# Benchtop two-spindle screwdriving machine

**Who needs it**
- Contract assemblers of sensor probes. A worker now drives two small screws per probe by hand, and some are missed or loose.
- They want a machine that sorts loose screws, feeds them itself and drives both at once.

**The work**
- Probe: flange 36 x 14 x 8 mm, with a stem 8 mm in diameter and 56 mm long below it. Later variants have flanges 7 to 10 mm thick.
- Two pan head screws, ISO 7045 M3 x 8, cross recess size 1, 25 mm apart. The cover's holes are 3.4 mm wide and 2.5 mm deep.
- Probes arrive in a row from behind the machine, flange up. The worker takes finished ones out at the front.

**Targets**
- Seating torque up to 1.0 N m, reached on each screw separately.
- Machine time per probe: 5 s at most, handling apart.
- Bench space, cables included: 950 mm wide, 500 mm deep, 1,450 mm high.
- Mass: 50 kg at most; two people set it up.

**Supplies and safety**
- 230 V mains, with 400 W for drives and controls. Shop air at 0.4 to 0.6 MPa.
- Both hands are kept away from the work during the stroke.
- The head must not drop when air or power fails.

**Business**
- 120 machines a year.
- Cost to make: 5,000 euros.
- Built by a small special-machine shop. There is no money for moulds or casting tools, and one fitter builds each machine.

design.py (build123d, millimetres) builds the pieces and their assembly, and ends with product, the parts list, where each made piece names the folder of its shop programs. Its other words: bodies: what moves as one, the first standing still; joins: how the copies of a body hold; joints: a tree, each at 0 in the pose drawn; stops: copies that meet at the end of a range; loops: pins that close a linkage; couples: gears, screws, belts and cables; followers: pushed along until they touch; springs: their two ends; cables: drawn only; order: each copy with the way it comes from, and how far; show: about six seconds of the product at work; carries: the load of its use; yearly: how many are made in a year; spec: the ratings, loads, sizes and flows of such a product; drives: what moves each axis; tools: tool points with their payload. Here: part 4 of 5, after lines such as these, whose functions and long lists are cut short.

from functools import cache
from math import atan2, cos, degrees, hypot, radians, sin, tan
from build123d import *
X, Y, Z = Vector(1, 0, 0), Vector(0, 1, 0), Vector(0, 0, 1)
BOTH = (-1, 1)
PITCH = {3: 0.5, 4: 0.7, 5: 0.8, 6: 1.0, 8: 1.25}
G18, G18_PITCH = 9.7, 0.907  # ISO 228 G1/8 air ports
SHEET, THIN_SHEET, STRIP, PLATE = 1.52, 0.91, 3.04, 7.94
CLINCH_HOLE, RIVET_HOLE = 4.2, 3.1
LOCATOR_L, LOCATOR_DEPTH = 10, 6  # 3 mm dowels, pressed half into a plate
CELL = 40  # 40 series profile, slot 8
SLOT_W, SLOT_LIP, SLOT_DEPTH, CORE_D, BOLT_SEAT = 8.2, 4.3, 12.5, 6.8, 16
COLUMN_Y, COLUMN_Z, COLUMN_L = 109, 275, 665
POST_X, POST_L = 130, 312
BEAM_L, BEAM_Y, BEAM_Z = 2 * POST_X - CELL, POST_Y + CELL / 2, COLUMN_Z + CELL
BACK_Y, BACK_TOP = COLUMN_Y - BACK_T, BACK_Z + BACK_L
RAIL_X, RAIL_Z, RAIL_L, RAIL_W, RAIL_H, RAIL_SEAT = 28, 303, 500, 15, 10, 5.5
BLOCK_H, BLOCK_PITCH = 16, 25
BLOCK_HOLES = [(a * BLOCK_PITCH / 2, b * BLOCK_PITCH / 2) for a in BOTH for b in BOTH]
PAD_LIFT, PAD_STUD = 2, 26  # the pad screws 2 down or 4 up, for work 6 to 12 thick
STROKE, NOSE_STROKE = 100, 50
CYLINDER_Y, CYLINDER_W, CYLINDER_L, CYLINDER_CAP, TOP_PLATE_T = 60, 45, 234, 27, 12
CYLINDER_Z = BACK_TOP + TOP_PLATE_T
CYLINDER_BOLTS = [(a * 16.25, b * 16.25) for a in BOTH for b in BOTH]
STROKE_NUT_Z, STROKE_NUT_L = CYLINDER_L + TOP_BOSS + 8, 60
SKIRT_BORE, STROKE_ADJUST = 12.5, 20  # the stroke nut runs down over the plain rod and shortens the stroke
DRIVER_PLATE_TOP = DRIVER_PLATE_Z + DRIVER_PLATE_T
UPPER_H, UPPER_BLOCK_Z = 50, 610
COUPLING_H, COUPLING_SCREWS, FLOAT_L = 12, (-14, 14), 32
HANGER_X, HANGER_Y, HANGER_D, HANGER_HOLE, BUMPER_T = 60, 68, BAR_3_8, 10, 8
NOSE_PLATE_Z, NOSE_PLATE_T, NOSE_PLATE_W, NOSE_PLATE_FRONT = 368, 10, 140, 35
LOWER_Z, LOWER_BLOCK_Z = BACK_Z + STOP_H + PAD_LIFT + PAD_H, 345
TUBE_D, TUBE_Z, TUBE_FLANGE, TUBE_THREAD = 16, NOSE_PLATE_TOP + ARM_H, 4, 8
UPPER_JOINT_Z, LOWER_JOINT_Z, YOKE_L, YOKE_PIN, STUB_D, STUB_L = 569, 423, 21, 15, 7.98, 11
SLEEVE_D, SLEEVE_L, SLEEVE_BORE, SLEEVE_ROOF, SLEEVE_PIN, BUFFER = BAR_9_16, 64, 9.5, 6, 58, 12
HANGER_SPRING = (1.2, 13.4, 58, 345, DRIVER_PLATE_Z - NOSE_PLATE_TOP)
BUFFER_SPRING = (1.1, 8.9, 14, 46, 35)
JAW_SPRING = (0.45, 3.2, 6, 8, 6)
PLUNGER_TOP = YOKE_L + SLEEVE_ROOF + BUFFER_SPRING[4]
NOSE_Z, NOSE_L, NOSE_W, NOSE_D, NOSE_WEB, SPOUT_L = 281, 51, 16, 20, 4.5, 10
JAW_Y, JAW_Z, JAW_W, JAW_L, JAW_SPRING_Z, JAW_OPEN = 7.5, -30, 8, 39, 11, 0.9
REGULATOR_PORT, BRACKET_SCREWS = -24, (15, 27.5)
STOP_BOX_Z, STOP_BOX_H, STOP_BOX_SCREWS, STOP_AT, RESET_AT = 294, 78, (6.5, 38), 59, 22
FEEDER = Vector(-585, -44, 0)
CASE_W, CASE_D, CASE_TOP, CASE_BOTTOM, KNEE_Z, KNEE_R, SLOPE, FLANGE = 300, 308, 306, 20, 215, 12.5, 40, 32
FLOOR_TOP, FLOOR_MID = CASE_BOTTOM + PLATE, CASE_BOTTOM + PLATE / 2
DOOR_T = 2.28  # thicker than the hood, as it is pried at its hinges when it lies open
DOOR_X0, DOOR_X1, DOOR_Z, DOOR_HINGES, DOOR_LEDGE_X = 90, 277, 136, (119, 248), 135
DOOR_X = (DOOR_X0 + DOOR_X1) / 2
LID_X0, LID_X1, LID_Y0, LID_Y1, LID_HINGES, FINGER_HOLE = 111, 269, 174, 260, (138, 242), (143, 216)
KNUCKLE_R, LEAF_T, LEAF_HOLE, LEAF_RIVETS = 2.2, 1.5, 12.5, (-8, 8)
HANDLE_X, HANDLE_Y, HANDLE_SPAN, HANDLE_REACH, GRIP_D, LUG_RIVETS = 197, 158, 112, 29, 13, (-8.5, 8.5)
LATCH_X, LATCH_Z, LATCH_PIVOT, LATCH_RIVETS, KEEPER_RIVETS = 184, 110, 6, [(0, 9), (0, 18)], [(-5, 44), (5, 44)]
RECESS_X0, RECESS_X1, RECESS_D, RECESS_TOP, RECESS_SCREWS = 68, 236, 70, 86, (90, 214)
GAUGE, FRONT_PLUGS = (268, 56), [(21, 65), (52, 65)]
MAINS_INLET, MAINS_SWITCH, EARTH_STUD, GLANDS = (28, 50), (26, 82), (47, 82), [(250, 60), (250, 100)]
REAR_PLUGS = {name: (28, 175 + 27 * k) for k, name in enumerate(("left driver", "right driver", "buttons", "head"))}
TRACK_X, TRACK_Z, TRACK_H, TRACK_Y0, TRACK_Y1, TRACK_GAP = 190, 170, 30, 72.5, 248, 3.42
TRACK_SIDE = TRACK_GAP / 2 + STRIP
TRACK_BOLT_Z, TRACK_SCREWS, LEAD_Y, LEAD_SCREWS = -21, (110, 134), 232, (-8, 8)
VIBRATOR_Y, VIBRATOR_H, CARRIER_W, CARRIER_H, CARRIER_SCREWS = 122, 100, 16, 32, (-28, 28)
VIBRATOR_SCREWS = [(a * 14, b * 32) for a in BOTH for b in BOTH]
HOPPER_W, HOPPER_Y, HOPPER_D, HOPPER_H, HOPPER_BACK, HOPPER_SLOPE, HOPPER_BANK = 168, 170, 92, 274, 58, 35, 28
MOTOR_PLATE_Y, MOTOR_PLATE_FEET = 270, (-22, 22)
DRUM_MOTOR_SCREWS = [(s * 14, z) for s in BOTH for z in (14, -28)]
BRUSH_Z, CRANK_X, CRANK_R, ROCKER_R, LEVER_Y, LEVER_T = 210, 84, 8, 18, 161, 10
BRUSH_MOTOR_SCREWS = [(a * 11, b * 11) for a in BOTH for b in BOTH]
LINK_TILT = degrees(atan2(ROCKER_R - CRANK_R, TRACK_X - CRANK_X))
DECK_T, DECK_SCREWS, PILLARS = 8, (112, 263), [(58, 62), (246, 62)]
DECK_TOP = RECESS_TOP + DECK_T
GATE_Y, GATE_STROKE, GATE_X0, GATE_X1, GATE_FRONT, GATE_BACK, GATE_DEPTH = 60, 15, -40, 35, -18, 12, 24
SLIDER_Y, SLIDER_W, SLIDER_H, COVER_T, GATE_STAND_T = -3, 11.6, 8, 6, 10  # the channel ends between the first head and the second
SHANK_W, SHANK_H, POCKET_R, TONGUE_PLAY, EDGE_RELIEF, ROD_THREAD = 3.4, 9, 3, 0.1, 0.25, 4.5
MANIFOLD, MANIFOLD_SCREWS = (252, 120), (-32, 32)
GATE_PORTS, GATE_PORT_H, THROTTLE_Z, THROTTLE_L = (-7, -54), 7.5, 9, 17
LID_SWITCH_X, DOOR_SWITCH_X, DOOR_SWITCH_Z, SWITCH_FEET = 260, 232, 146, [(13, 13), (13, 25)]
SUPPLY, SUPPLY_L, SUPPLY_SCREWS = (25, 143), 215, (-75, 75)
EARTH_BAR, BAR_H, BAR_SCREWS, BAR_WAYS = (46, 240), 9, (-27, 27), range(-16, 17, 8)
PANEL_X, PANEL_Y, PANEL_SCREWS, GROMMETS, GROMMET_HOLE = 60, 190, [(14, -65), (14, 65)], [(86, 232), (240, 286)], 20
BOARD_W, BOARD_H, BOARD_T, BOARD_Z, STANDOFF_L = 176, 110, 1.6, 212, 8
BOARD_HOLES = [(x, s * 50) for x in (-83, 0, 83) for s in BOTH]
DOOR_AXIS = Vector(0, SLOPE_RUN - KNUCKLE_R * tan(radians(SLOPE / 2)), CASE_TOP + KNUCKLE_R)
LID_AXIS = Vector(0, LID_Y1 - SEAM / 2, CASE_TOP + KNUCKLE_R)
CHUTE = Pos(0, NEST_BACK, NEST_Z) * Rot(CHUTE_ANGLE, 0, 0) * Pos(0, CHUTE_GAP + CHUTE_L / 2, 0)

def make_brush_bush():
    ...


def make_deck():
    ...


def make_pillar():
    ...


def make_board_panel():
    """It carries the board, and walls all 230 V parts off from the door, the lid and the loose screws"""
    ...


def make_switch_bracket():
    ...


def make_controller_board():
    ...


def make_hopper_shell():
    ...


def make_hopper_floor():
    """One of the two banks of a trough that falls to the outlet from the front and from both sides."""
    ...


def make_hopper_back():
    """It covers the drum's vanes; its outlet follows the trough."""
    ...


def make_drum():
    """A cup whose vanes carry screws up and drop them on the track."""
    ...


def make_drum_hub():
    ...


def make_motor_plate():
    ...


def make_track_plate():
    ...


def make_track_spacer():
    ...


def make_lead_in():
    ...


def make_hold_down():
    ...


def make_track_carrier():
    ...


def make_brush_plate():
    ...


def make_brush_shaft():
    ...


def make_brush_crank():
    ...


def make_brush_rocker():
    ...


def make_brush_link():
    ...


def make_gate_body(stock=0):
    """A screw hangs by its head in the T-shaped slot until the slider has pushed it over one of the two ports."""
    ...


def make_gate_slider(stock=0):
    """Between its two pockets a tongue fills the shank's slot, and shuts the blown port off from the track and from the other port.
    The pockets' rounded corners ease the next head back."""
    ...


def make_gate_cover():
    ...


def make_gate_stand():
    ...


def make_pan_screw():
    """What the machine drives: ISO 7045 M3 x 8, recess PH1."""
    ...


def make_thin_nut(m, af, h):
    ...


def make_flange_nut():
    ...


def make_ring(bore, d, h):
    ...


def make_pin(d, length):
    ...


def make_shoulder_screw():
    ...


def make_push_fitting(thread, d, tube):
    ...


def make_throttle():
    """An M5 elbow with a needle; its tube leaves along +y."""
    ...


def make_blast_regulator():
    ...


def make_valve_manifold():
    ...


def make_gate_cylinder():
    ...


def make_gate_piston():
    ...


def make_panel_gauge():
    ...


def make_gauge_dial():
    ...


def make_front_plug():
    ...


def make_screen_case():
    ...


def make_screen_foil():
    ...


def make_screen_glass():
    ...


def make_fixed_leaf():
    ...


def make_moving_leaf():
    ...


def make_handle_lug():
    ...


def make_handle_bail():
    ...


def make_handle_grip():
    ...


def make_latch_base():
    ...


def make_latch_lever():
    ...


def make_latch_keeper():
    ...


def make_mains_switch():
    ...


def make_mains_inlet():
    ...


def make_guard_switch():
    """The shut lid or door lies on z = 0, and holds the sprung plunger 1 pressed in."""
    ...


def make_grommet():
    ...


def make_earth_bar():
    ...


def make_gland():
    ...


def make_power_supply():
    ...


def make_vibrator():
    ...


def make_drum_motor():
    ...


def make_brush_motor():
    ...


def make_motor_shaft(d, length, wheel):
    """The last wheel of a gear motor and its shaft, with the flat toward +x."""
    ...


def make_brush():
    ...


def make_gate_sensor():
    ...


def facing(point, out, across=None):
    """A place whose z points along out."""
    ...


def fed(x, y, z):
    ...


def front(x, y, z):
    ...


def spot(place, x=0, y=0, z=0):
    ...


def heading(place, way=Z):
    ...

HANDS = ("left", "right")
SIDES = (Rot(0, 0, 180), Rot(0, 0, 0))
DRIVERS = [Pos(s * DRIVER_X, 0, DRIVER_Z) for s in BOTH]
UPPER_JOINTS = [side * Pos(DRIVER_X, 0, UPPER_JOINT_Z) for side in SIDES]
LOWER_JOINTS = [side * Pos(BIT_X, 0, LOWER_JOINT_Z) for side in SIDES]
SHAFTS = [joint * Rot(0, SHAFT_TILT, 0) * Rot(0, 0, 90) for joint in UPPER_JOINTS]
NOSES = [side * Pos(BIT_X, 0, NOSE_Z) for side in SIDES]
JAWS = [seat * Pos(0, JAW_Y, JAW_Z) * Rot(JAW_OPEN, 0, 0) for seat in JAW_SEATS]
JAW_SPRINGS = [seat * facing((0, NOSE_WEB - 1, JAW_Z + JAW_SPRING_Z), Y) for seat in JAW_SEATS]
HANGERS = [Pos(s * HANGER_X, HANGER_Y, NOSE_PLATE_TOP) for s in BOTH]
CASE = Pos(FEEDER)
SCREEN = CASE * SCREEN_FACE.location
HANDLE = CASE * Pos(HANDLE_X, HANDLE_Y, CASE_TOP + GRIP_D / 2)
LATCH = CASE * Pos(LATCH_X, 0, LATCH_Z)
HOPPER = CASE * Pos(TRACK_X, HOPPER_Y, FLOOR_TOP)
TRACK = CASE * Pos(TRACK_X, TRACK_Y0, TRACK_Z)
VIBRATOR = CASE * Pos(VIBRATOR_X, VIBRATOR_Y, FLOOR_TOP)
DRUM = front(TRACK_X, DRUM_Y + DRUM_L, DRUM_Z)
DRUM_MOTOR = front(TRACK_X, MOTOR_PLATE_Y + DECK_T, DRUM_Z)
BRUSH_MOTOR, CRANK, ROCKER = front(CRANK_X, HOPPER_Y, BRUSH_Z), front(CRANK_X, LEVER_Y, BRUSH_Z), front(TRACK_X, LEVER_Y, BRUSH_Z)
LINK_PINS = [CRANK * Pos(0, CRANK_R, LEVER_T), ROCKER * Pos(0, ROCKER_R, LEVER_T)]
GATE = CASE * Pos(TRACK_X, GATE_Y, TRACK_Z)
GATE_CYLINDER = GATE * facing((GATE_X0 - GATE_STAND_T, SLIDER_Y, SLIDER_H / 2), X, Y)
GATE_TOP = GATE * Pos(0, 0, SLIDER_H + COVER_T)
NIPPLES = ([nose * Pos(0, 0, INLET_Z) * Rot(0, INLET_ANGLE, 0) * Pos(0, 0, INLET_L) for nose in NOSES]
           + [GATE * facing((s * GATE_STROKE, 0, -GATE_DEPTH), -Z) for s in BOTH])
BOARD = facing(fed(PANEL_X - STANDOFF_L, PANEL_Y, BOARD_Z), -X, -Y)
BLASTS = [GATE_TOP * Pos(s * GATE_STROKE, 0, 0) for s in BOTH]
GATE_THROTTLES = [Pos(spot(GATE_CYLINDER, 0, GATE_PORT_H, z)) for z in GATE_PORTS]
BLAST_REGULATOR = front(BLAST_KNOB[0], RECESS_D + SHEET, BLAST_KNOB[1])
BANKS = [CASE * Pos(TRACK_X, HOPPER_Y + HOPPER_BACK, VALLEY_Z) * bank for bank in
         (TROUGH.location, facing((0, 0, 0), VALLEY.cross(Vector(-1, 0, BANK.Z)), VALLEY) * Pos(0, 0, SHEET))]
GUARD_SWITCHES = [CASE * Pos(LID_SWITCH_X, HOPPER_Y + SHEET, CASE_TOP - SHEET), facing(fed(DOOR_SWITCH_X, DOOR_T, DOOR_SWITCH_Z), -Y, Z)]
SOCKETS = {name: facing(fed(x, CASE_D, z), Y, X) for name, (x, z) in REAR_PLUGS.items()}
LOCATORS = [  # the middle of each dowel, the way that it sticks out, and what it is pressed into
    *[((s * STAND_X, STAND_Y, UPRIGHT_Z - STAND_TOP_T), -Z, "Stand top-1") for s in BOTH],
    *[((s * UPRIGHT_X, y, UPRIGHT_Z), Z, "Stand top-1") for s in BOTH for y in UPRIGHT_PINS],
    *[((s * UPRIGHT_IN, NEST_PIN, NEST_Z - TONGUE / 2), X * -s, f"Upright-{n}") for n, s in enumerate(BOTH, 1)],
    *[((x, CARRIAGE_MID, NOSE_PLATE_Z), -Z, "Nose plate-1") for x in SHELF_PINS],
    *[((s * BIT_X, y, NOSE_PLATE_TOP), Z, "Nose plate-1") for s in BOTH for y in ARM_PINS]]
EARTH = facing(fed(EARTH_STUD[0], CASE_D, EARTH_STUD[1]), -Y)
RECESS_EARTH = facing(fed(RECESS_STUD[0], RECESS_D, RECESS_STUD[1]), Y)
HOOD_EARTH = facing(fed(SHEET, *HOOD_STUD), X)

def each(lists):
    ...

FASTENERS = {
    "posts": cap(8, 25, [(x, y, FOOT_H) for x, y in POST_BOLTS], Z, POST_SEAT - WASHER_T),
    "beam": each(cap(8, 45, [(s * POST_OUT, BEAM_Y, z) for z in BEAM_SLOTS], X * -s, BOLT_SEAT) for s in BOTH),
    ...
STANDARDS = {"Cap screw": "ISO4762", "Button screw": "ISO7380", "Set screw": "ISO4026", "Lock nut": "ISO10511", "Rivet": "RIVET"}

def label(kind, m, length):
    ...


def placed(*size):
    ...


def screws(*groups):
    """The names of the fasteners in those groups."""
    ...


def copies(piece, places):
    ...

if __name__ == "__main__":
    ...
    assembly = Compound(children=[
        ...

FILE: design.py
        *copies(make_fixed_leaf(), [CASE * Pos(axis + X * x) for axis, hinges in ((LID_AXIS, LID_HINGES), (DOOR_AXIS, DOOR_HINGES)) for x in hinges]),  # Fixed leaf
        *copies(make_moving_leaf(), [*[CASE * Pos(LID_AXIS + X * x) for x in LID_HINGES], *[CASE * Pos(DOOR_AXIS + X * x) * Rot(SLOPE, 0, 0) for x in DOOR_HINGES]]),  # Moving leaf
        *copies(make_handle_lug(), [HANDLE * Pos(s * HANDLE_SPAN / 2, 0, -GRIP_D / 2) for s in BOTH]),  # Handle lug
        HANDLE * make_handle_bail(),  # Handle bail-1
        HANDLE * facing((0, -HANDLE_REACH, 0), X) * make_handle_grip(),  # Handle grip-1
        LATCH * make_latch_base(),  # Latch base-1
        LATCH * Pos(0, -LATCH_PIVOT, 0) * make_latch_lever(),  # Latch lever-1
        LATCH * make_latch_keeper(),  # Latch keeper-1
        SCREEN * make_screen_case(),  # Screen case-1
        SCREEN * make_screen_foil(),  # Screen foil-1
        SCREEN * make_screen_glass(),  # Screen glass-1
        front(GAUGE[0], 0, GAUGE[1]) * make_panel_gauge(),  # Panel gauge-1
        front(GAUGE[0], 0, GAUGE[1]) * make_gauge_dial(),  # Gauge dial-1
        *copies(make_front_plug(), [front(x, 0, z) for x, z in FRONT_PLUGS]),  # Front plug
        *copies(make_front_plug(), [SOCKETS[f"{hand} driver"] for hand in HANDS]),  # Motor plug
        *copies(make_front_plug(), [SOCKETS["buttons"], SOCKETS["head"]]),  # Signal plug
        *copies(make_thin_nut(16, 19, 3), [*[facing(fed(x, SHEET, z), Y) for x, z in FRONT_PLUGS], *[front(x, CASE_D - SHEET, z) for x, z in REAR_PLUGS.values()]]),  # Plug nut
        BLAST_REGULATOR * make_blast_regulator(),  # Blast regulator-1
        facing(fed(GAUGE[0], 30, GAUGE[1]), Y) * make_push_fitting(5, 9, 4),  # Gauge fitting-1
        facing(fed(MAINS_SWITCH[0], CASE_D, MAINS_SWITCH[1]), Y, -X) * make_mains_switch(),  # Mains switch-1
        facing(fed(MAINS_INLET[0], CASE_D, MAINS_INLET[1]), Y, -X) * make_mains_inlet(),  # Mains inlet-1
        *copies(make_pin(4, 12), [EARTH, RECESS_EARTH, HOOD_EARTH]),  # Earth stud
        *copies(make_flange_nut(), [stud * Pos(0, 0, SHEET) for stud in (EARTH, RECESS_EARTH, HOOD_EARTH)]),  # Earth nut
        CASE * Pos(*EARTH_BAR, FLOOR_TOP) * make_earth_bar(),  # Earth bar-1
        *copies(make_gland(), [facing(fed(x, CASE_D, z), Y) for x, z in GLANDS]),  # Gland
        *copies(make_thin_nut(16, 22, 5), [front(x, CASE_D - SHEET, z) for x, z in GLANDS]),  # Gland nut
        CASE * Pos(*SUPPLY, FLOOR_TOP) * make_power_supply(),  # Power supply-1
        CASE * Pos(PANEL_X, PANEL_Y, FLOOR_TOP) * make_board_panel(),  # Board panel-1
        *copies(make_grommet(), [facing(fed(PANEL_X, y, z), -X) for y, z in GROMMETS]),  # Grommet
        *copies(make_guard_switch(), GUARD_SWITCHES),  # Guard switch
        CASE * Pos(DOOR_SWITCH_X, 0, DECK_TOP) * make_switch_bracket(),  # Switch bracket-1
        *copies(make_ring(3, CLINCH_HOLE, STANDOFF_L), [BOARD * Pos(x, y, -STANDOFF_L) for x, y in BOARD_HOLES]),  # Standoff
        BOARD * make_controller_board(),  # Controller board-1
        CASE * Pos(*MANIFOLD, FLOOR_TOP) * make_valve_manifold(),  # Valve manifold-1
        HOPPER * make_hopper_shell(),  # Hopper shell-1
        *copies(make_hopper_floor(), BANKS),  # Hopper floor
        HOPPER * Pos(0, HOPPER_BACK, 0) * make_hopper_back(),  # Hopper back-1
        DRUM * make_drum(),  # Drum-1
        DRUM * make_drum_hub(),  # Drum hub-1
        CASE * Pos(TRACK_X, MOTOR_PLATE_Y, FLOOR_TOP) * make_motor_plate(),  # Motor plate-1
        DRUM_MOTOR * make_drum_motor(),  # Drum motor-1
        DRUM_MOTOR * Rot(0, 0, 90) * make_motor_shaft(8, 20, 29),  # Drum motor shaft-1
        VIBRATOR * make_vibrator(),  # Vibrator-1
        VIBRATOR * Pos(0, 0, VIBRATOR_H) * make_track_carrier(),  # Track carrier-1
        *copies(make_track_plate(), [TRACK * Pos(s * (TRACK_GAP + STRIP) / 2, 0, 0) for s in BOTH]),  # Track plate
        TRACK * make_track_spacer(),  # Track spacer-1
        *copies(make_lead_in(), [CASE * Pos(TRACK_X, LEAD_Y, TRACK_Z) * side * Pos(TRACK_SIDE, 0, 0) for side in SIDES]),  # Lead in
        TRACK * Pos(TRACK_SIDE, 0, 0) * make_hold_down(),  # Hold down-1
        *copies(make_pan_screw(), [TRACK * Pos(0, y, 0) for y in range(4, 130, 12)]),  # Queued screw
        front(TRACK_X, HOPPER_Y, BRUSH_Z) * make_brush_plate(),  # Brush plate-1
        ROCKER * Pos(0, 0, -14.2) * make_brush_bush(),  # Brush bush-1
        ROCKER * make_brush_shaft(),  # Brush shaft-1
        ROCKER * make_brush(),  # Brush-1
        ROCKER * make_brush_rocker(),  # Brush rocker-1
        BRUSH_MOTOR * make_brush_motor(),  # Brush motor-1
        BRUSH_MOTOR * make_motor_shaft(6, 19, 21),  # Brush motor shaft-1
        CRANK * make_brush_crank(),  # Brush crank-1
        LINK_PINS[0] * Pos(0, 0, 0.5) * Rot(0, 0, LINK_TILT) * make_brush_link(),  # Brush link-1
        *copies(make_shoulder_screw(), LINK_PINS),  # Shoulder screw
        *copies(make_pillar(), [CASE * Pos(x, y, FLOOR_TOP) for x, y in PILLARS]),  # Pillar
        CASE * Pos(0, 0, RECESS_TOP) * make_deck(),  # Deck-1
        GATE * Pos(GATE_X0, 0, 0) * make_gate_stand(),  # Gate stand-1
        GATE * make_gate_body(),  # Gate body-1
        GATE * make_gate_slider(),  # Gate slider-1
        GATE * Pos(0, 0, SLIDER_H) * make_gate_cover(),  # Gate cover-1
        GATE_CYLINDER * make_gate_cylinder(),  # Gate cylinder-1
        GATE_CYLINDER * make_gate_piston(),  # Gate piston-1
        GATE * facing((-12, SLIDER_Y, SLIDER_H / 2), -X, Y) * make_thin_nut(4, 7, 2.2),  # Slider nut-1
        *copies(make_throttle(), BLASTS),  # Blast fitting
        *copies(make_throttle(), GATE_THROTTLES),  # Gate throttle
        GATE_TOP * make_gate_sensor(),  # Gate sensor-1
        *placed("Button screw", 3, 6),  # Button screw M3x6
        *placed("Button screw", 3, 10),  # Button screw M3x10
        *placed("Button screw", 3, 16),  # Button screw M3x16
        *placed("Button screw", 4, 8),  # Button screw M4x8
        *placed("Button screw", 4, 16),  # Button screw M4x16
        *placed("Button screw", 4, 20),  # Button screw M4x20
        *placed("Button screw", 5, 12),  # Button screw M5x12
        *placed("Button screw", 6, 16),  # Button screw M6x16
        *placed("Cap screw", 3, 10),  # Cap screw M3x10
        *placed("Cap screw", 3, 12),  # Cap screw M3x12
        *placed("Cap screw", 3, 14),  # Cap screw M3x14
        *placed("Cap screw", 3, 20),  # Cap screw M3x20
        *placed("Cap screw", 4, 8),  # Cap screw M4x8
        *placed("Cap screw", 4, 10),  # Cap screw M4x10
        *placed("Cap screw", 4, 12),  # Cap screw M4x12
        *placed("Cap screw", 4, 16),  # Cap screw M4x16
        *placed("Cap screw", 4, 20),  # Cap screw M4x20
        *placed("Cap screw", 4, 25),  # Cap screw M4x25
        *placed("Cap screw", 4, 35),  # Cap screw M4x35
        *placed("Cap screw", 5, 16),  # Cap screw M5x16
        *placed("Cap screw", 5, 20),  # Cap screw M5x20
        *placed("Cap screw", 5, 22),  # Cap screw M5x22
        *placed("Cap screw", 5, 30),  # Cap screw M5x30
        *placed("Cap screw", 5, 40),  # Cap screw M5x40
        *placed("Cap screw", 6, 12),  # Cap screw M6x12
        *placed("Cap screw", 6, 16),  # Cap screw M6x16
        *placed("Cap screw", 6, 20),  # Cap screw M6x20
        *placed("Cap screw", 8, 25),  # Cap screw M8x25
        *placed("Cap screw", 8, 35),  # Cap screw M8x35
        *placed("Cap screw", 8, 45),  # Cap screw M8x45
        *placed("Lock nut", 3, 0),  # Lock nut M3
        *placed("Rivet", 3, SHEET + LEAF_T),  # Rivet 3x3.02
        *placed("Rivet", 3, DOOR_T + LEAF_T),  # Rivet 3x3.78
        *placed("Set screw", 4, 6),  # Set screw M4x6
        *placed("Set screw", 4, 12),  # Set screw M4x12
    ])


# ---------------------------------------------------------------- pieces

def made(material, finish, *names, **more):
    return {name: {"folder": name.lower().replace(" ", "_"), "material": material, "finish": finish, **more} for name in names}


def bought(what, finish, grams, material="steel", *threads):
    return {"bought": what, "finish": finish, "material": material, "grams": grams, **({"threads": list(threads)} if threads else {})}


def female(d, start, way, depth, pitch=None):
    return {"male": False, "d": d, "pitch": pitch or PITCH[d], "from": Vector(start), "to": Vector(start) + way * depth}


def male(*thread):
    return {**female(*thread), "male": True}


ALU, SILVER, CASE_PAINT, BLUE, BLACK = "aluminium 6061-T6", "aluminium", "#e6e8dc paint", "#2a86dc plastic", "black plastic"
AIR_CYLINDER = "double-rod air cylinder 32 x 100 with stroke adjuster and magnetic piston"
SCREWDRIVER = "electric screwdriver 1000 rpm: DC motor 24 V 48 W, 20:1 planetary reducer, torque clutch"
GUIDE, JOINT, HINGE = "linear ball guide MGN15H, rail 500", "universal joint 16 x 8 x 42", "stainless butt hinge 28 x 31 x 1.5"
FOLDING_HANDLE, TOGGLE, HMI = "folding case handle 112", "toggle latch 45", "touch screen 4.3 inch 24 V 5 W RS-485"
DRUM_DRIVE, BRUSH_DRIVE = "worm gear motor 24 V 8 W 12 rpm 2 N m", "gear motor 37 mm 24 V 4 W 60 rpm 0.4 N m"
PEN_CYLINDER, MANOMETER = "air cylinder 10 x 15, double acting", "panel pressure gauge 40 mm, 0 to 1 MPa"
START_UNIT = "shrouded push button 22 mm, 2 NO 3 A, in its box with cord grip"

pieces = {
    **made(ALU, SILVER, "Base", "Back plate", "Cylinder plate", "Stop block", "Upper carriage", "Driver plate", "Coupling block", "Driver collar", "Nose arm",
           "Stand side", "Stand top", "Upright", "Chute rail", "Nest", "Deck", "Pillar", "Drum", "Drum hub", "Motor plate", "Track carrier", "Brush plate",
           "Brush crank", "Brush rocker", "Gate stand", "Gate cover"),
    **made(ALU, SILVER, "Nose plate", threads=[female(8, (s * HANGER_X, HANGER_Y, 0), Z, NOSE_PLATE_T) for s in BOTH]),
    **made(ALU, "#1b1c1f anodised aluminium", "Lower carriage", "Knee block", "Cheek"),
    **made("aluminium 6063-T6", SILVER, "Left post", "Right post", "Beam", "Column"),
    **made("steel C45", "zinc steel", "Hanging rod", threads=[male(8, (0, 0, -2), -Z, 8)]),
    **made("steel C45", "chrome", "Guide tube", threads=[male(12, (0, 0, NOSE_Z - TUBE_Z - 2), -Z, TUBE_THREAD - 2, 1)]),
    **made("alloy steel 42CrMo4", "steel", "Drive adapter", "Shaft sleeve", "Shaft plunger", "Bit shaft", "Gate body", "Gate slider"),
    **made("alloy steel 42CrMo4", "#7d7568 steel", "Jaw"),
    **made("alloy steel 42CrMo4", "#7d7568 steel", "Nose body", threads=[female(12, (0, 0, 0), -Z, TUBE_THREAD + 1.5, 1)]),
    **made("phosphor bronze", "bronze", "Shaft bush", "Bit bush", "Brush bush", "Brush link"),
    **made("spring steel", "steel", "Hanger spring", "Buffer spring", "Jaw spring"),
    **made("steel DC01", CASE_PAINT, "Hood", "Side panel", "Rear panel", "Recess", "Door", "Lid", "Ledge", "Ledge packing", "Hood stiffener"),
    **made("steel DC01", "zinc steel", "Regulator bracket", "Board panel", "Switch bracket"),
    **made("mild steel S235", "zinc steel", "Feeder floor"),
    **made("stainless steel 304", "stainless steel", "Hopper shell", "Hopper floor", "Hopper back", "Track spacer", "Lead in", "Hold down"),
    **made("stainless steel 420", "stainless steel", "Track plate"),
    **made("stainless steel 303", "stainless steel", "Brush shaft", "Hose nipple"),
    **made("FR4", "green", "Controller board"),
    "Base foot": bought("rubber foot 38 x 25 with M6 stud", "black rubber", 40, "rubber", male(6, (0, 0, 0), -Z, 8)),
    "Feeder foot": bought("rubber foot 30 x 20 with M6 stud", "black rubber", 22, "rubber", male(6, (0, 0, 0), -Z, 7)),
    "Stop pad": bought("urethane stop bolt 13 x 5, M6 x 26", "#b9b05a plastic", 6, "TPU", male(6, (0, 0, 0), -Z, PAD_STUD)),
    "Stop nut": {"bought": "ISO4035 M6"},
    "Slider nut": {"bought": "ISO4035 M4"},
    "Post washer": {"bought": "ISO7089 M8"},
    "Key dowel": {"bought": "ISO2338 8x12"},
    "Locating pin": {"bought": f"ISO2338 3x{LOCATOR_L}"},
    "Hanger bumper": bought("urethane washer 9.3 x 26 x 8", "#b9b05a plastic", 4, "TPU"),
    "Hanger washer": bought("wide washer ISO 7093 6.4 x 18", "zinc steel", 3),
    "End cap": bought("end cap for profile 40 x 80", "#38393b plastic", 11, "PA6"),
    "Slot nut M8": bought("slot nut 8, M8", "zinc steel", 15, "steel", female(8, (0, 0, -SLOT_LIP), -Z, 7.2)),
    "Slot nut M5": bought("slot nut 8, M5", "zinc steel", 10, "steel", female(5, (0, 0, -1), -Z, 10.5)),
    **{name: bought(f"slot cover strip 8, {length} long", BLUE, round(length * 0.02, 1), "PVC") for name, length in
       (("Post strip", POST_L), ("Lower strip", 254), ("Upper strip", 24), ("Column strip", COLUMN_L), ("Face strip", 121), ("Top strip", BEAM_L), ("Beam strip", 70))},
    "Duct": bought("slotted wiring duct 40 x 25", "#dfe3e8 plastic", 90, "PVC"),
    "Duct lid": bought("lid for wiring duct 40", "#dfe3e8 plastic", 55, "PVC"),
    "Guide rail": bought(GUIDE, "steel", 530),
    "Guide block": bought(GUIDE, "steel", 92, "steel", *[female(3, (x, -BLOCK_H, z), Y, 4) for x, z in BLOCK_HOLES]),
    "Cylinder barrel": bought(AIR_CYLINDER, SILVER, 330, "aluminium", male(22, (0, 0, CYLINDER_CAP), -Z, 6, 1), male(22, (0, 0, CYLINDER_L - CYLINDER_CAP), Z, 6, 1)),
    "Cylinder cap": bought(AIR_CYLINDER, "#353b44 paint", 130, "aluminium", *[female(6, (x, y, 0), Z, 16) for x, y in CYLINDER_BOLTS],
                           female(G18, (CYLINDER_W / 2, 0, CYLINDER_CAP / 2), -X, 8, G18_PITCH), female(22, (0, 0, CYLINDER_CAP), -Z, 6, 1)),
    "Piston rod": bought(AIR_CYLINDER, "chrome", 440, "steel", male(10, (0, 0, DRIVER_PLATE_TOP + COUPLING_H + FLOAT_L - 12 - CYLINDER_Z), Z, 22, 1.25),
                         male(10, (0, 0, STROKE_NUT_Z), Z, 110, 1.25)),
    "Stroke buffer": bought(AIR_CYLINDER, "white plastic", 4, "TPU"),
    "Stroke nut": bought(AIR_CYLINDER, "blackened steel", 190, "steel", female(10, (0, 0, STROKE_ADJUST), Z, STROKE_NUT_L - STROKE_ADJUST, 1.25)),
    "Rod nut": {"bought": "ISO4035 M10x1.25"},
    "Floating joint": bought("floating joint M10 x 1.25", "blackened steel", 95, "steel", male(10, (0, 0, 0), -Z, 11, 1.25), female(10, (0, 0, FLOAT_L), -Z, 14, 1.25)),
    "Speed valve": bought("meter-out speed valve G1/8 for 6 mm tube", "white plastic", 18, "brass", male(G18, (0, 0, 0), -Z, 6, G18_PITCH)),
    "Check valve": bought("in-line pilot check valve for 6 mm tube", "#303848 plastic", 14, "PBT"),
    "Pilot tee": bought("plug-in reducing tee, 6 mm stem, for 6 and 4 mm tube", BLACK, 5, "PBT"),
    "Reed switch": bought("cylinder reed switch 24 V with clip", BLACK, 6, "PA6"),
    "Driver housing": bought(SCREWDRIVER, "#7a3247 plastic", 110, "ABS"),
    "Driver gearcase": bought(SCREWDRIVER, "blackened steel", 190),
    "Driver stator": bought(SCREWDRIVER, "steel", 130),
    "Driver rotor": bought(SCREWDRIVER, "copper", 70),
    "Driver spindle": bought(SCREWDRIVER, "chrome", 90),
    "Driver plug": bought(SCREWDRIVER, "nickel", 20, "zinc"),
    "Joint yoke": bought(JOINT, "blackened steel", 19),
    "Joint cross": bought(JOINT, "steel", 6),
    "Cross pin": bought("coiled spring pin ISO 8750, 3 x 16", "blackened steel", 0.6, "spring steel"),
    "Drive pin": {"bought": "ISO2338 3x14"},
    "Jaw pin": {"bought": "ISO2338 2.5x16"},
    "Dowel": {"bought": "ISO2338 5x20"},
    "Bit": bought("screwdriver bit PH1 4 x 110 with M4 shank, hardened", "steel", 11, "steel", male(4, (0, 0, 0), Z, 7)),
    "Ball plunger": bought("ball plunger M5 x 20 with nylon thread lock patch", "blackened steel", 2, "steel", male(5, (0, 0, 0), -Z, 19)),
    "Light barrier": bought("through-beam photoelectric sensor head 24 V", "#4a4038 plastic", 14, "PBT"),
    "Amplifier": bought("photoelectric sensor amplifier 24 V", "#d8d8d8 plastic", 45, "PC"),
    "Ring sensor": bought("inductive ring sensor 8 mm, 24 V NPN", BLACK, 45, "PBT"),
    "Gate sensor": bought("diffuse photoelectric sensor M5, range 10 mm, 24 V NPN", "stainless steel", 5, "steel", male(5, (0, 0, 0), -Z, COVER_T - 0.5)),
    "Queued screw": {**bought("customer's cross-recessed pan screw 3 x 8", "zinc steel", 0.7), "prop": True},
    "Regulator": bought("filter regulator G1/8, set to 0.3 MPa", BLACK, 210, "aluminium", male(30, (0, 0, 0), Z, 11, 1.5),
                        *[female(G18, way * 20 + Z * REGULATOR_PORT, -way, 8, G18_PITCH) for way in (Y, -Y, -X)]),
    "Regulator nut": bought("knurled panel ring M30 x 1.5", "#d0203a plastic", 6, "POM", female(30, (0, 0, 0), Z, 8, 1.5)),
    "Regulator gauge": bought("pressure gauge 30 mm G1/8", "chrome", 35, "brass", male(G18, (0, 0, 0), -Z, 6, G18_PITCH)),
    "Shutoff valve": bought("hand shut-off valve G1/8 for 8 mm tube", "#19b4e8 plastic", 30, "PBT", male(G18, (0, 0, 0), -Z, 6, G18_PITCH)),
    "Outlet fitting": bought("push-in fitting G1/8 for 8 mm tube", "#3c46c8 plastic", 12, "brass", male(G18, (0, 0, 0), -Z, 4, G18_PITCH)),
    "Blast regulator": bought("panel pressure regulator with 4 mm push-in ports, set to 0.1 MPa", BLACK, 130, "aluminium", male(30, (0, 0, 0), Z, 11, 1.5)),
    "Blast fitting": bought("meter-in throttle elbow M5 for 4 mm tube", "nickel", 7, "brass", male(5, (0, 0, 0), -Z, 3.5)),
    "Gate throttle": bought("meter-out throttle elbow M5 for 4 mm tube", "nickel", 7, "brass", male(5, (0, 0, 0), -Z, 3.5)),
    "Gauge fitting": bought("push-in fitting M5 for 4 mm tube", "nickel", 4, "brass", male(5, (0, 0, 0), -Z, 4)),
    "Slide valve": bought("5/2 solenoid valve 24 V 3 W with push-in ports", BLACK, 220, "aluminium"),
    "Valve manifold": bought("two-pressure manifold with three solenoid valves 24 V 2.5 W", SILVER, 430, "aluminium"),
    "Clinch nut": {"bought": "CLINCH M3"},
    "Standoff": {"bought": "STANDOFF M3x8"},
    "Earth stud": {"bought": "STUD M4x12"},
    "Fixed leaf": bought(HINGE, "stainless steel", 5),
    "Moving leaf": bought(HINGE, "stainless steel", 4),
    "Handle lug": bought(FOLDING_HANDLE, "chrome", 11),
    "Handle bail": bought(FOLDING_HANDLE, "chrome", 27),
    "Handle grip": bought(FOLDING_HANDLE, BLACK, 11, "PVC"),
    "Latch base": bought(TOGGLE, "stainless steel", 7),
    "Latch lever": bought(TOGGLE, "stainless steel", 12),
    "Latch keeper": bought("keeper for toggle latch 45", "stainless steel", 4),
    "Screen case": bought(HMI, "#353c47 plastic", 230, "ABS"),
    "Screen foil": bought(HMI, "#98a1b3 plastic", 3, "PET"),
    "Screen glass": bought(HMI, "#56637a plastic", 6, "glass"),
    "Panel gauge": bought(MANOMETER, "chrome", 70, "steel", female(5, (0, 0, -30), Z, 6)),
    "Gauge dial": bought(MANOMETER, "white paint", 5, "aluminium"),
    "Front plug": bought("GX16 socket with plug, 3 poles", "nickel", 26, "zinc", male(16, (0, 0, 0), -Z, 12, 1)),
    "Motor plug": bought("GX16 socket with plug, 4 poles, 7 A", "nickel", 26, "zinc", male(16, (0, 0, 0), -Z, 12, 1)),
    "Signal plug": bought("GX16 socket with plug, 8 and 9 poles, 4 A", "nickel", 26, "zinc", male(16, (0, 0, 0), -Z, 12, 1)),
    "Plug nut": bought("panel nut M16 x 1", "nickel", 3, "brass", female(16, (0, 0, 0), Z, 3, 1)),
    "Stop button": bought("latching emergency stop button 22 mm, NC 10 A", "#c81e1e plastic", 45, "PA6", male(22, (0, 0, 0), -Z, 14, 1)),
    "Reset button": bought("push button 16 mm, NO 3 A", BLUE, 10, "PA6", male(16, (0, 0, 0), -Z, 10, 1)),
    "Stop box": bought("button box 40 x 78 for profiles, with cord grip", "#e8c020 plastic", 70, "PC",
                       female(22, (0, STOP_AT, CELL), -Z, 14, 1), female(16, (0, RESET_AT, CELL), -Z, 10, 1)),
    "Start box": bought(START_UNIT, "#d8d8d8 plastic", 60, "PC"),
    "Start button": bought(START_UNIT, "#1f9a4a plastic", 35, "PA6"),
    "Junction box": bought("junction box 40 x 150 with terminal strip and eleven cord grips", BLACK, 140, "PA6"),
    "Guard switch": bought("sealed microswitch V3, 24 V 3 A, 0.25 N, with lead", BLACK, 12, "PBT"),
    "Grommet": bought("rubber grommet 15 x 20 x 3", "black rubber", 2, "rubber"),
    "Earth bar": bought("earth bar with five screw terminals", "brass", 40, "brass"),
    "Earth nut": bought("serrated flange nut M4", "zinc steel", 2, "steel", female(4, (0, 0, 0), Z, 4.5)),
    "Mains switch": bought("snap-in rocker switch 250 V 6 A with insulating boot", "#c81e1e plastic", 5, "PA6"),
    "Mains inlet": bought("snap-in mains inlet IEC C14 with fuse T4A and insulating boot", BLACK, 18, "PA6"),
    "Gland": {"bought": "GLAND M16"},
    "Gland nut": bought("gland lock nut M16 x 1.5", BLACK, 1.5, "PA6", female(16, (0, 0, 0), Z, 5, 1.5)),
    "Power supply": bought("enclosed power supply 230 V to 24 V 16.7 A 400 W with terminal cover", SILVER, 780, "aluminium", *[female(3, (0, y, 0), Z, 5) for y in SUPPLY_SCREWS]),
    "Vibrator": bought("linear vibrator 24 V 10 W", "dark grey paint", 1500, "steel", *[female(4, (x, y, 0), Z, 10) for x, y in VIBRATOR_SCREWS],
                       *[female(4, (0, y, VIBRATOR_H), -Z, 10) for y in CARRIER_SCREWS]),
    "Drum motor": bought(DRUM_DRIVE, "zinc steel", 260, "zinc", *[female(4, (x, y, 0), -Z, 8) for x, y in DRUM_MOTOR_SCREWS]),
    "Drum motor shaft": bought(DRUM_DRIVE, "steel", 50),
    "Brush motor": bought(BRUSH_DRIVE, "zinc steel", 170, "steel", *[female(3, (x, y, 0), -Z, 7) for x, y in BRUSH_MOTOR_SCREWS]),
    "Brush motor shaft": bought(BRUSH_DRIVE, "steel", 30),
    "Brush": bought("nylon strip brush 32 x 22 in its holder", BLACK, 8, "PA6"),
    "Shoulder screw": bought("shoulder screw 5 x 4, M4", "blackened steel", 3, "steel", male(4, (0, 0, 0), -Z, 7)),
    "Gate cylinder": bought(PEN_CYLINDER, "stainless steel", 24, "steel", male(8, (0, 0, 0), Z, 10, 1), *[female(5, (0, GATE_PORT_H, z), -Y, 4.5) for z in GATE_PORTS]),
    "Gate piston": bought(PEN_CYLINDER, "chrome", 8, "steel", male(4, (0, 0, GATE_STAND_T - GATE_X0 - 12 + ROD_THREAD), -Z, 10)),
    **{f"{size[0]} {label(*size)}": {"bought": f"{STANDARDS[size[0]]} {label(*size)}", "finish": "nickel"} for size, _ in each(FASTENERS.values())},
}


# ---------------------------------------------------------------- what moves

def some(name, *numbers):
    return [f"{name}-{n}" for n in numbers]


def one(*names, n=1):
    return [f"{name}-{n}" for name in names]


def pair(*names):
    return one(*names) + one(*names, n=2)


def joint(name, kind, on, moves, at, axis, span=None, **more):
    return {"name": name, "type": kind, "on": on, "moves": moves, "at": at, "axis": axis, **({"range": span} if span else {}), **more}


def stop(name, at, *between):
    return {"joint": name, "at": at, "between": between}


LID_OPEN, DOOR_OPEN, HANDLE_BACK, LATCH_OPEN, JAW_WIDE = -170, -176.4, -180, 100, 2.5
bodies = {
    "frame": [],  # with the track, which shakes on the vibrator, and the ring sensors and check valve, which hang on their hoses
    "head": one("Piston rod", "Stroke buffer", "Stroke nut", "Floating joint", "Coupling block", "Upper carriage", "Driver plate") + pair("Rod nut") + some("Guide block", 3, 4)
    + pair("Driver collar", "Driver housing", "Driver gearcase", "Driver stator", "Driver plug") + screws("upper blocks", "driver plate", "coupling", "collars", "driver clamps"),
    "noses": one("Lower carriage", "Knee block", "Nose plate") + some("Jaw pin", 1, 2, 3, 4) + some("Jaw spring", 1, 2, 3, 4) + some("Locating pin", *range(9, 15))
    + pair("Guide block", "Cheek", "Nose arm", "Hanging rod", "Hanger spring", "Hanger bumper", "Hanger washer", "Guide tube", "Shaft bush", "Bit bush", "Nose body", "Hose nipple")
    + screws("lower blocks", "knee", "cheeks", "nose plate", "arms", "tube clamps", "hangers"),
    "drum": one("Drum", "Drum hub", "Drum motor shaft") + screws("drum", "hub"),
    "crank": one("Brush crank", "Brush motor shaft", "Shoulder screw") + screws("crank"),
    "link": one("Brush link"),
    "brush": one("Brush", "Brush shaft", "Brush rocker") + ["Shoulder screw-2"] + screws("brush", "rocker"),
    "slider": one("Gate slider", "Gate piston", "Slider nut"),
    "lid": one("Lid") + some("Moving leaf", 1, 2) + screws("lid"),
    "door": one("Door", "Screen case", "Screen foil", "Screen glass", "Latch keeper") + some("Moving leaf", 3, 4) + screws("door", "keeper"),
    "handle": one("Handle bail", "Handle grip"),
    "latch": one("Latch lever"),
}
joints = [
    joint("driver slide", "slide", "frame", "head", (0, BACK_Y - RAIL_H, UPPER_BLOCK_Z), Z, [0, STROKE]),
    joint("nose slide", "slide", "frame", "noses", (0, BACK_Y - RAIL_H, LOWER_BLOCK_Z), Z, [0, NOSE_STROKE]),
    joint("drum", "hinge", "frame", "drum", DRUM.position, Y),
    joint("brush crank", "hinge", "frame", "crank", CRANK.position, Y),
    joint("brush link", "hinge", "crank", "link", spot(LINK_PINS[0], z=2), Y),
    joint("brush", "hinge", "frame", "brush", spot(ROCKER, z=-7), Y),
    joint("escapement", "slide", "frame", "slider", GATE_CYLINDER.position, -X, [0, GATE_STROKE]),
    joint("lid", "hinge", "frame", "lid", FEEDER + LID_AXIS + X * TRACK_X, X, [LID_OPEN, 0], holds_by="hand"),
    joint("door", "hinge", "frame", "door", FEEDER + DOOR_AXIS + X * DOOR_X, X, [DOOR_OPEN, 0], holds_by="hand", after={"latch": 90}),
    joint("handle", "hinge", "frame", "handle", HANDLE.position, X, [HANDLE_BACK, 0], holds_by="hand"),
    joint("latch", "hinge", "frame", "latch", spot(LATCH, y=-LATCH_PIVOT), X, [0, LATCH_OPEN], holds_by=one("Latch lever", "Latch base")),  # lever and loop go over centre
]
stops = [
    stop("driver slide", 0, "Stroke buffer-1", "Cylinder cap-2"), stop("driver slide", STROKE, "Piston rod-1", "Cylinder barrel-1"),
    stop("nose slide", 0, "Lower carriage-1", "Stop pad-1"),
    stop("escapement", 0, "Gate piston-1", "Gate cylinder-1"), stop("escapement", GATE_STROKE, "Gate piston-1", "Gate cylinder-1"),
    stop("lid", 0, "Lid-1", "Ledge-1"), stop("door", 0, "Door-1", "Ledge-2"), stop("handle", 0, "Handle grip-1", "Hood-1"),
    stop("door", DOOR_OPEN, "Screen case-1", "Handle grip-1"),  # open, it lies back on the handle
]
drives = [
    {"joint": "driver slide", "by": one("Cylinder barrel", "Piston rod"), "rated": 207, "peak": 415, "speed": 250, "brake": True},  # 0.3 and 0.6 MPa; its brake is the pilot check valve
    {"joint": "drum", "by": one("Drum motor", "Drum motor shaft"), "rated": 2, "peak": 4, "speed": 72},
    {"joint": "brush crank", "by": one("Brush motor", "Brush motor shaft"), "rated": 0.4, "peak": 1, "speed": 360},
    {"joint": "escapement", "by": one("Gate cylinder", "Gate piston"), "rated": 20, "peak": 40, "speed": 150},
]
loops = [{"between": ["link", "brush"], "at": spot(LINK_PINS[1], z=2), "axis": Y}]
followers = [{"joint": "nose slide", "between": ["Hanger bumper-1", "Driver plate-1"], "toward": -1}]
couples, springs = [], []
joins = [
    *[[f"End cap-{n}", profile_, "press"] for n, profile_ in enumerate(one("Left post", "Right post", "Column", "Column"), 1)],  # their pegs have crush ribs
    *[[f"Post strip-{n}", "Left post-1" if n in (1, 3, 5) else "Right post-1", "snap"] for n in range(1, 8)], ["Lower strip-2", "Right post-1", "snap"],
    *[[strip, "Left post-1", "snap"] for strip in one("Lower strip", "Upper strip")],
    *[[strip, "Column-1", "snap"] for strip in pair("Column strip", "Face strip")],
    *[[strip, "Beam-1", "snap"] for strip in one("Top strip") + some("Beam strip", 1, 2, 3, 4)],
    ["Screen case-1", "Door-1", "snap"], ["Panel gauge-1", "Recess-1", "snap"],
    ["Duct lid-1", "Duct-1", "snap"], ["Mains switch-1", "Rear panel-1", "snap"], ["Mains inlet-1", "Rear panel-1", "snap"],
    *[[switch, "Cylinder barrel-1", "clamp"] for switch in pair("Reed switch")],
    ["Pilot tee-1", "Speed valve-2", "press"],  # the collet of the push-in port grips its stem
    *[[dowel, "Base-1", "press"] for dowel in pair("Dowel")],
    *[[dowel, "Back plate-1", "press"] for dowel in pair("Key dowel")],
    *[[f"Locating pin-{n}", plate, "press"] for n, (_, _, plate) in enumerate(LOCATORS, 1)],
    *[[grommet, "Board panel-1", "snap"] for grommet in pair("Grommet")],
    *[[f"Clinch nut-{n}", "Hood-1" if n < 5 else "Rear panel-1", "press"] for n in range(1, 9)],  # nuts, standoffs and studs clinch into the sheet
    *[[f"Standoff-{n}", "Board panel-1", "press"] for n in range(1, 7)],
    *[[f"Earth stud-{n}", panel, "press"] for n, panel in enumerate(one("Rear panel", "Recess", "Hood"), 1)],
    ["Brush bush-1", "Brush plate-1", "press"],
    *[[f"Hose nipple-{n}", seat, "glue"] for n, seat in enumerate(pair("Nose body") + 2 * one("Gate body"), 1)],  # retaining compound
    *[[part, "Hood-1", "weld"] for part in one("Ledge", "Ledge packing", "Hood stiffener")], ["Ledge-2", "Ledge packing-1", "weld"],  # spot welds
    *[[part, "Hopper shell-1", "weld"] for part in pair("Hopper floor") + one("Hopper back")],  # TIG stitches
    *[[f"Queued screw-{n}", plate, "rests"] for n in range(1, 12) for plate in pair("Track plate")],
]

for n, (hand, upper, shaft, lower) in enumerate(zip(HANDS, UPPER_JOINTS, SHAFTS, LOWER_JOINTS), 1):
    rotor, spindle, top_cross, sleeve, plunger, low_cross, bit = (f"{hand} {part}" for part in ("rotor", "spindle", "upper cross", "sleeve", "plunger", "lower cross", "bit"))
    bodies |= {
        rotor: one("Driver rotor", n=n),
        spindle: one("Driver spindle", "Drive adapter", "Joint yoke", "Cross pin", n=n),
        top_cross: some("Joint cross", n),
        sleeve: one("Shaft sleeve", "Buffer spring", n=n) + one("Joint yoke", "Cross pin", n=n + 2),
        plunger: one("Shaft plunger", "Drive pin", n=n) + one("Joint yoke", "Cross pin", n=n + 4),
        low_cross: some("Joint cross", n + 2),
        bit: one("Bit shaft", "Bit", n=n) + one("Joint yoke", "Cross pin", n=n + 6),
    }
    joints += [
        joint(spindle, "hinge", "head", spindle, DRIVERS[n - 1].position, -Z),
        joint(rotor, "hinge", "head", rotor, spot(DRIVERS[n - 1], z=78), -Z),
        joint(top_cross, "hinge", spindle, top_cross, upper.position, X),
        joint(sleeve, "hinge", top_cross, sleeve, upper.position, Y),
        joint(f"{hand} buffer", "slide", sleeve, plunger, spot(shaft, z=-PLUNGER_TOP - BUFFER), heading(shaft), [0, BUFFER]),
        joint(low_cross, "hinge", plunger, low_cross, lower.position, Y),
        joint(bit, "hinge", low_cross, bit, lower.position, X),
    ]
    loops += [{"between": ["noses", bit], "type": "slot", "at": spot(lower, z=z - LOWER_JOINT_Z), "along": Z, "axis": Y} for z in (TUBE_Z, NOSE_Z)]  # it turns and slides in two round bushes
    stops += [stop(f"{hand} buffer", at, f"Drive pin-{n}", f"Shaft sleeve-{n}") for at in (0, BUFFER)]
    couples.append({"follows": rotor, "drive": spindle, "ratio": 20, "between": one("Driver rotor", "Driver spindle", n=n), "unit": True})
    drives.append({"joint": spindle, "by": one("Driver stator", "Driver rotor", n=n), "rated": 0.35, "peak": 1.2, "speed": 6000})  # peak: the clutch's highest setting, at 6.9 A
    springs += [
        {"copy": f"Hanger spring-{n}", "from": ["noses", HANGERS[n - 1].position], "to": ["head", spot(HANGERS[n - 1], z=HANGER_SPRING[4])]},
        {"copy": f"Buffer spring-{n}", "from": [plunger, spot(shaft, z=-PLUNGER_TOP)], "to": [sleeve, spot(shaft, z=BUFFER_SPRING[4] - PLUNGER_TOP)]},
    ]
    joins += [
        one("Driver collar", "Driver gearcase", n=n) + ["clamp"], one("Nose arm", "Guide tube", n=n) + ["clamp"],
        one("Drive adapter", "Driver spindle", n=n) + ["snap"],  # the chuck's sprung ball
        one("Shaft bush", "Guide tube", n=n) + ["press"], one("Bit bush", "Guide tube", n=n) + ["press"], one("Hanger bumper", "Hanging rod", n=n) + ["press"],
        *[[f"Cross pin-{n + 2 * k}", f"{part}-{n}", "press"] for k, part in enumerate(("Drive adapter", "Shaft sleeve", "Shaft plunger", "Bit shaft"))],
        one("Drive pin", "Shaft plunger", n=n) + ["press"],
    ]
    for k in (2 * n - 1, 2 * n):
        jaw = f"jaw {k}"
        bodies[jaw] = some("Jaw", k)
        joints.append(joint(jaw, "hinge", "noses", jaw, JAWS[k - 1].position, heading(JAWS[k - 1], X), [-JAW_OPEN, JAW_WIDE]))
        followers.append({"joint": jaw, "between": [f"Jaw-{k}", f"Bit-{n}"], "toward": -1})
        springs.append({"copy": f"Jaw spring-{k}", "from": ["noses", JAW_SPRINGS[k - 1].position], "to": [jaw, spot(JAW_SPRINGS[k - 1], z=JAW_SPRING[4])]})
        joins.append([f"Jaw pin-{k}", f"Nose body-{n}", "press"])


# ---------------------------------------------------------------- order of assembly

def put(names, way=None, travel=40):
    return [{"put": [names] if isinstance(names, str) else names, **({"from": way, "travel": travel} if way else {})}]


def fasten(*groups):
    """Steps that drive those groups of fasteners, each along its own axis."""
    steps = {}
    for group in groups:
        for name, (size, place) in zip(screws(group), FASTENERS[group]):
            way = heading(place)
            steps.setdefault((group, size, round(way.X)), put([], way, max(size[2] + 2, 12))[0])["put"].append(name)
    return list(steps.values())


def aside(name, steps, way=None, travel=40):
    return [{"group": name, "steps": steps}] + put("@" + name, way, travel)


def nose_steps(n):
    jaws = each(put(f"Jaw spring-{k}", heading(JAW_SPRINGS[k - 1]), 12) + put(f"Jaw-{k}", heading(JAW_SPRINGS[k - 1]), 15)
                + put(f"Jaw pin-{k}", heading(NOSES[n - 1], -X), 20) for k in (2 * n - 1, 2 * n))
    tube = aside(f"tube {n}", put(f"Guide tube-{n}") + put(f"Shaft bush-{n}", Z) + put(f"Bit bush-{n}", -Z), Z, 130)
    return aside(f"arm {n}", put(f"Nose arm-{n}") + tube + aside(f"nose {n}", put(f"Nose body-{n}") + put(f"Hose nipple-{n}", heading(NIPPLES[n - 1]), 15) + jaws, -Z, 15), Z, 60)


def shaft_steps(n):
    down, across = heading(SHAFTS[n - 1], -Z), heading(SHAFTS[n - 1], Y)
    steps = (put(f"Shaft sleeve-{n}") + put(f"Buffer spring-{n}", down, 70) + put(f"Shaft plunger-{n}", down) + put(f"Drive pin-{n}", across, 20)
             + put(some("Joint yoke", n, n + 2) + some("Joint cross", n), -down, 20) + put(f"Cross pin-{n + 2}", across, 20)
             + put(some("Joint yoke", n + 4, n + 6) + some("Joint cross", n + 2), down, 20) + put(f"Cross pin-{n + 4}", across, 20)
             + put(f"Drive adapter-{n}", Z, 20) + put(f"Cross pin-{n}", Y, 20) + put(f"Bit shaft-{n}", -Z, 20) + put(f"Cross pin-{n + 6}", Y, 20) + put(f"Bit-{n}", -Z, 12))
    return aside(f"shaft {n}", steps, Z, 200)


def driver_steps(n):
    return put(one("Driver housing", "Driver gearcase", "Driver stator", "Driver rotor", "Driver spindle", "Driver plug", n=n), Z, 80)


under_blocks = [name for name, (_, place) in zip(screws("rails"), FASTENERS["rails"]) if any(abs(place.position.Z - z) < 34 for z in (LOWER_BLOCK_Z, UPPER_BLOCK_Z))]
portal_steps = (
    aside("portal", put("Beam-1") + put("Left post-1", -X) + put("Right post-1", X) + fasten("beam"), Z) + put(some("Post washer", 1, 2, 3, 4), -Z, 12) + fasten("posts")
    + aside("column", put("Column-1") + put(some("Slot nut M8", 1, 2, 3, 4), -Z, 80) + put("End cap-4", -Z, 12), -Y) + fasten("column")
    + put(some("Slot nut M5", *range(1, 10)), Z, 600) + put(some("Slot nut M5", *range(10, 18)), Z, 300)
    + aside("back plate", put("Back plate-1") + put(pair("Key dowel"), Y, 12), -Y) + fasten("back plate")
    + aside("nose stop", put("Stop block-1") + put("Stop pad-1", Z, 30) + put("Stop nut-1", -Z, 12), -Y) + fasten("stop block")
    + put(["Guide rail-1", *some("Guide block", 1, 3)], -Y) + put(["Guide rail-2", *some("Guide block", 2, 4)], -Y)
    + put([name for name in screws("rails") if name not in under_blocks], -Y, 20)
    + [put(under_blocks, -Y, 20)[0] | {"aside": {runner: Z * 100 for runner in some("Guide block", 1, 2, 3, 4)}}])
head_steps = (
    put("Lower carriage-1", -Y) + fasten("lower blocks") + put("Knee block-1", -Y) + fasten("knee") + put("Cheek-1", -X, 20) + put("Cheek-2", X, 20) + fasten("cheeks")
    + aside("nose plate", put("Nose plate-1") + put(some("Locating pin", 9, 10), -Z, 12) + put(some("Locating pin", 11, 12, 13, 14), Z, 12), Z)
    + fasten("nose plate") + nose_steps(1) + nose_steps(2)
    + fasten("arms", "tube clamps") + put(pair("Hanging rod"), Z, 15) + put(pair("Hanger spring"), Z, 340) + shaft_steps(1) + shaft_steps(2)
    + put("Upper carriage-1", Z) + fasten("upper blocks")
    + aside("driver plate", put("Driver plate-1") + put(pair("Driver collar") + one("Coupling block"), Z) + fasten("collars", "coupling"), Z, 80)
    + fasten("driver plate") + put("Floating joint-1", Z, 15) + put(pair("Hanger bumper"), Z, 12) + put(pair("Hanger washer"), Z, 12) + fasten("hangers")
    + aside("cylinder", put(one("Cylinder barrel", "Piston rod", "Stroke buffer", "Stroke nut") + pair("Cylinder cap")) + put("Cylinder plate-1", -Z, 150)
            + fasten("cylinder") + put("Rod nut-1", -Z, 20) + put(pair("Speed valve"), X, 12) + put(pair("Reed switch"), X + Y, 15) + put("Pilot tee-1", Y, 50), Z, 20)
    + fasten("cylinder plate") + put("Rod nut-2", Z, 60) + driver_steps(1) + driver_steps(2) + fasten("driver clamps"))
fixture_steps = (
    put("Base-1") + put(some("Base foot", 1, 2, 3, 4), -Z, 12) + put(pair("Dowel"), Z, 15) + put(pair("Stand side"), Z, 15) + fasten("stand")
    + aside("fixture", put("Stand top-1") + put(pair("Locating pin"), -Z, 12) + put(some("Locating pin", 3, 4, 5, 6), Z, 12) + put(pair("Upright"), Z) + fasten("uprights"), Z)
    + put(screws("stand top"), Z, 130) + put("Nest-1", Z, 60) + put("Locating pin-7", -X, 15) + put("Locating pin-8", X, 15) + fasten("nest")
    + put(pair("Chute rail"), heading(CHUTE, Y), 120) + fasten("chute")
    + put(one("Light barrier", "Amplifier") + some("Ball plunger", 1, 2), -X, 25) + put(["Light barrier-2", *some("Ball plunger", 3, 4)], X, 25)
    + fasten("light barrier", "amplifier"))
trim_steps = (
    put("Duct-1", Y) + fasten("duct") + put("Duct lid-1", Y, 10) + put("Regulator bracket-1", -X) + fasten("regulator")
    + put(["Post strip-1", "Lower strip-2"] + some("Beam strip", 1, 2, 3, 4) + pair("Face strip"), -Y, 10) + put("Top strip-1", Z, 7) + put("Post strip-2", Y, 10)
    + put(some("Post strip", 3) + one("Lower strip", "Upper strip"), -X, 80) + put(some("Post strip", 4, 7), X, 25)
    + [{"put": [strip], "path": [X * 12 * s, Z * COLUMN_L]} for strip, s in (("Post strip-5", 1), ("Post strip-6", -1), ("Column strip-1", -1), ("Column strip-2", 1))]
    + put(some("End cap", 1, 2, 3), Z, 12) + put("Regulator-1", -Z, 50) + put("Regulator nut-1", Z, 50) + put("Regulator gauge-1", -X, 10)
    + put("Shutoff valve-1", Y, 10) + put("Outlet fitting-1", -Y, 10) + put("Slide valve-1", Y) + fasten("slide valve")
    + put("Junction box-1", Y) + put("Stop box-1", -Y) + put(pair("Start box", "Start button"), Z) + put(screws("junction box"), Y) + put(screws("stop box"), -Y, 55)
    + put(screws("start boxes"), Z, 55) + put(one("Stop button", "Reset button"), -Y))
mechanism_steps = (
    put("Feeder floor-1") + put(some("Feeder foot", 1, 2, 3, 4), -Z, 12)
    + aside("hopper", put("Hopper shell-1") + put("Hopper floor-1", Y, 100) + put("Hopper floor-2", Y, 100) + put("Hopper back-1", Y), Z) + fasten("hopper")
    + put("Guard switch-1", Z) + fasten("lid switch")
    + put("Vibrator-1", Z) + fasten("vibrator") + put("Track carrier-1", Z) + fasten("carrier")
    + aside("brush drive", put("Brush plate-1") + put("Brush bush-1", -Y, 20) + put(one("Brush motor", "Brush motor shaft", "Brush shaft"), Y) + fasten("brush motor"), -Y, 60)
    + fasten("brush plate") + put("Brush-1", X, 15) + fasten("brush")
    + put(one("Brush crank", "Brush rocker"), -Y, 15) + fasten("crank", "rocker") + put("Brush link-1", -Y, 15) + put(pair("Shoulder screw"), -Y, 15)
    + aside("track", put("Track spacer-1") + put("Track plate-1", -X) + put("Track plate-2", X) + put("Lead in-1", -X) + put("Lead in-2", X)
            + fasten("lead-ins", "lead-in nuts"), Y, 200)
    + put(some("Queued screw", *range(1, 12)), Y, 200) + put("Hold down-1", X, 20) + fasten("track")
    + aside("drum drive", put("Motor plate-1") + put(one("Drum motor", "Drum motor shaft"), Y) + fasten("drum motor") + put("Drum hub-1", -Y, 20) + fasten("hub")
            + put("Drum-1", -Y, 20) + fasten("drum"), Y, 80) + fasten("motor plate")
    + put(pair("Pillar"), Z) + fasten("pillars") + put("Valve manifold-1", Z) + fasten("manifold")
    + aside("recess", put("Recess-1") + put(one("Panel gauge", "Gauge dial"), -Y) + put("Gauge fitting-1", Y, 10) + put("Earth stud-2", -Y)
            + put("Earth nut-2", Y, 15) + put("Blast regulator-1", Y, 50) + put("Regulator nut-2", -Y, 50), Z, 70) + fasten("recess")
    + aside("escapement", put("Gate stand-1") + put(one("Gate cylinder", "Gate piston"), -X, 50) + put("Slider nut-1", X, 15) + put("Gate slider-1", X, 10)
            + put("Gate body-1", -Z) + fasten("gate") + put("Gate cover-1", Z) + fasten("gate cover") + put(pair("Blast fitting", "Gate throttle") + one("Gate sensor"), Z, 10) + put(some("Hose nipple", 3, 4), -Z, 90)
            + put("Deck-1", -Z) + fasten("gate stand"), -Y, 80)
    + fasten("deck", "recess top") + aside("door switch", put("Switch bracket-1") + put("Guard switch-2", -X) + fasten("door switch"), Z) + fasten("switch bracket"))
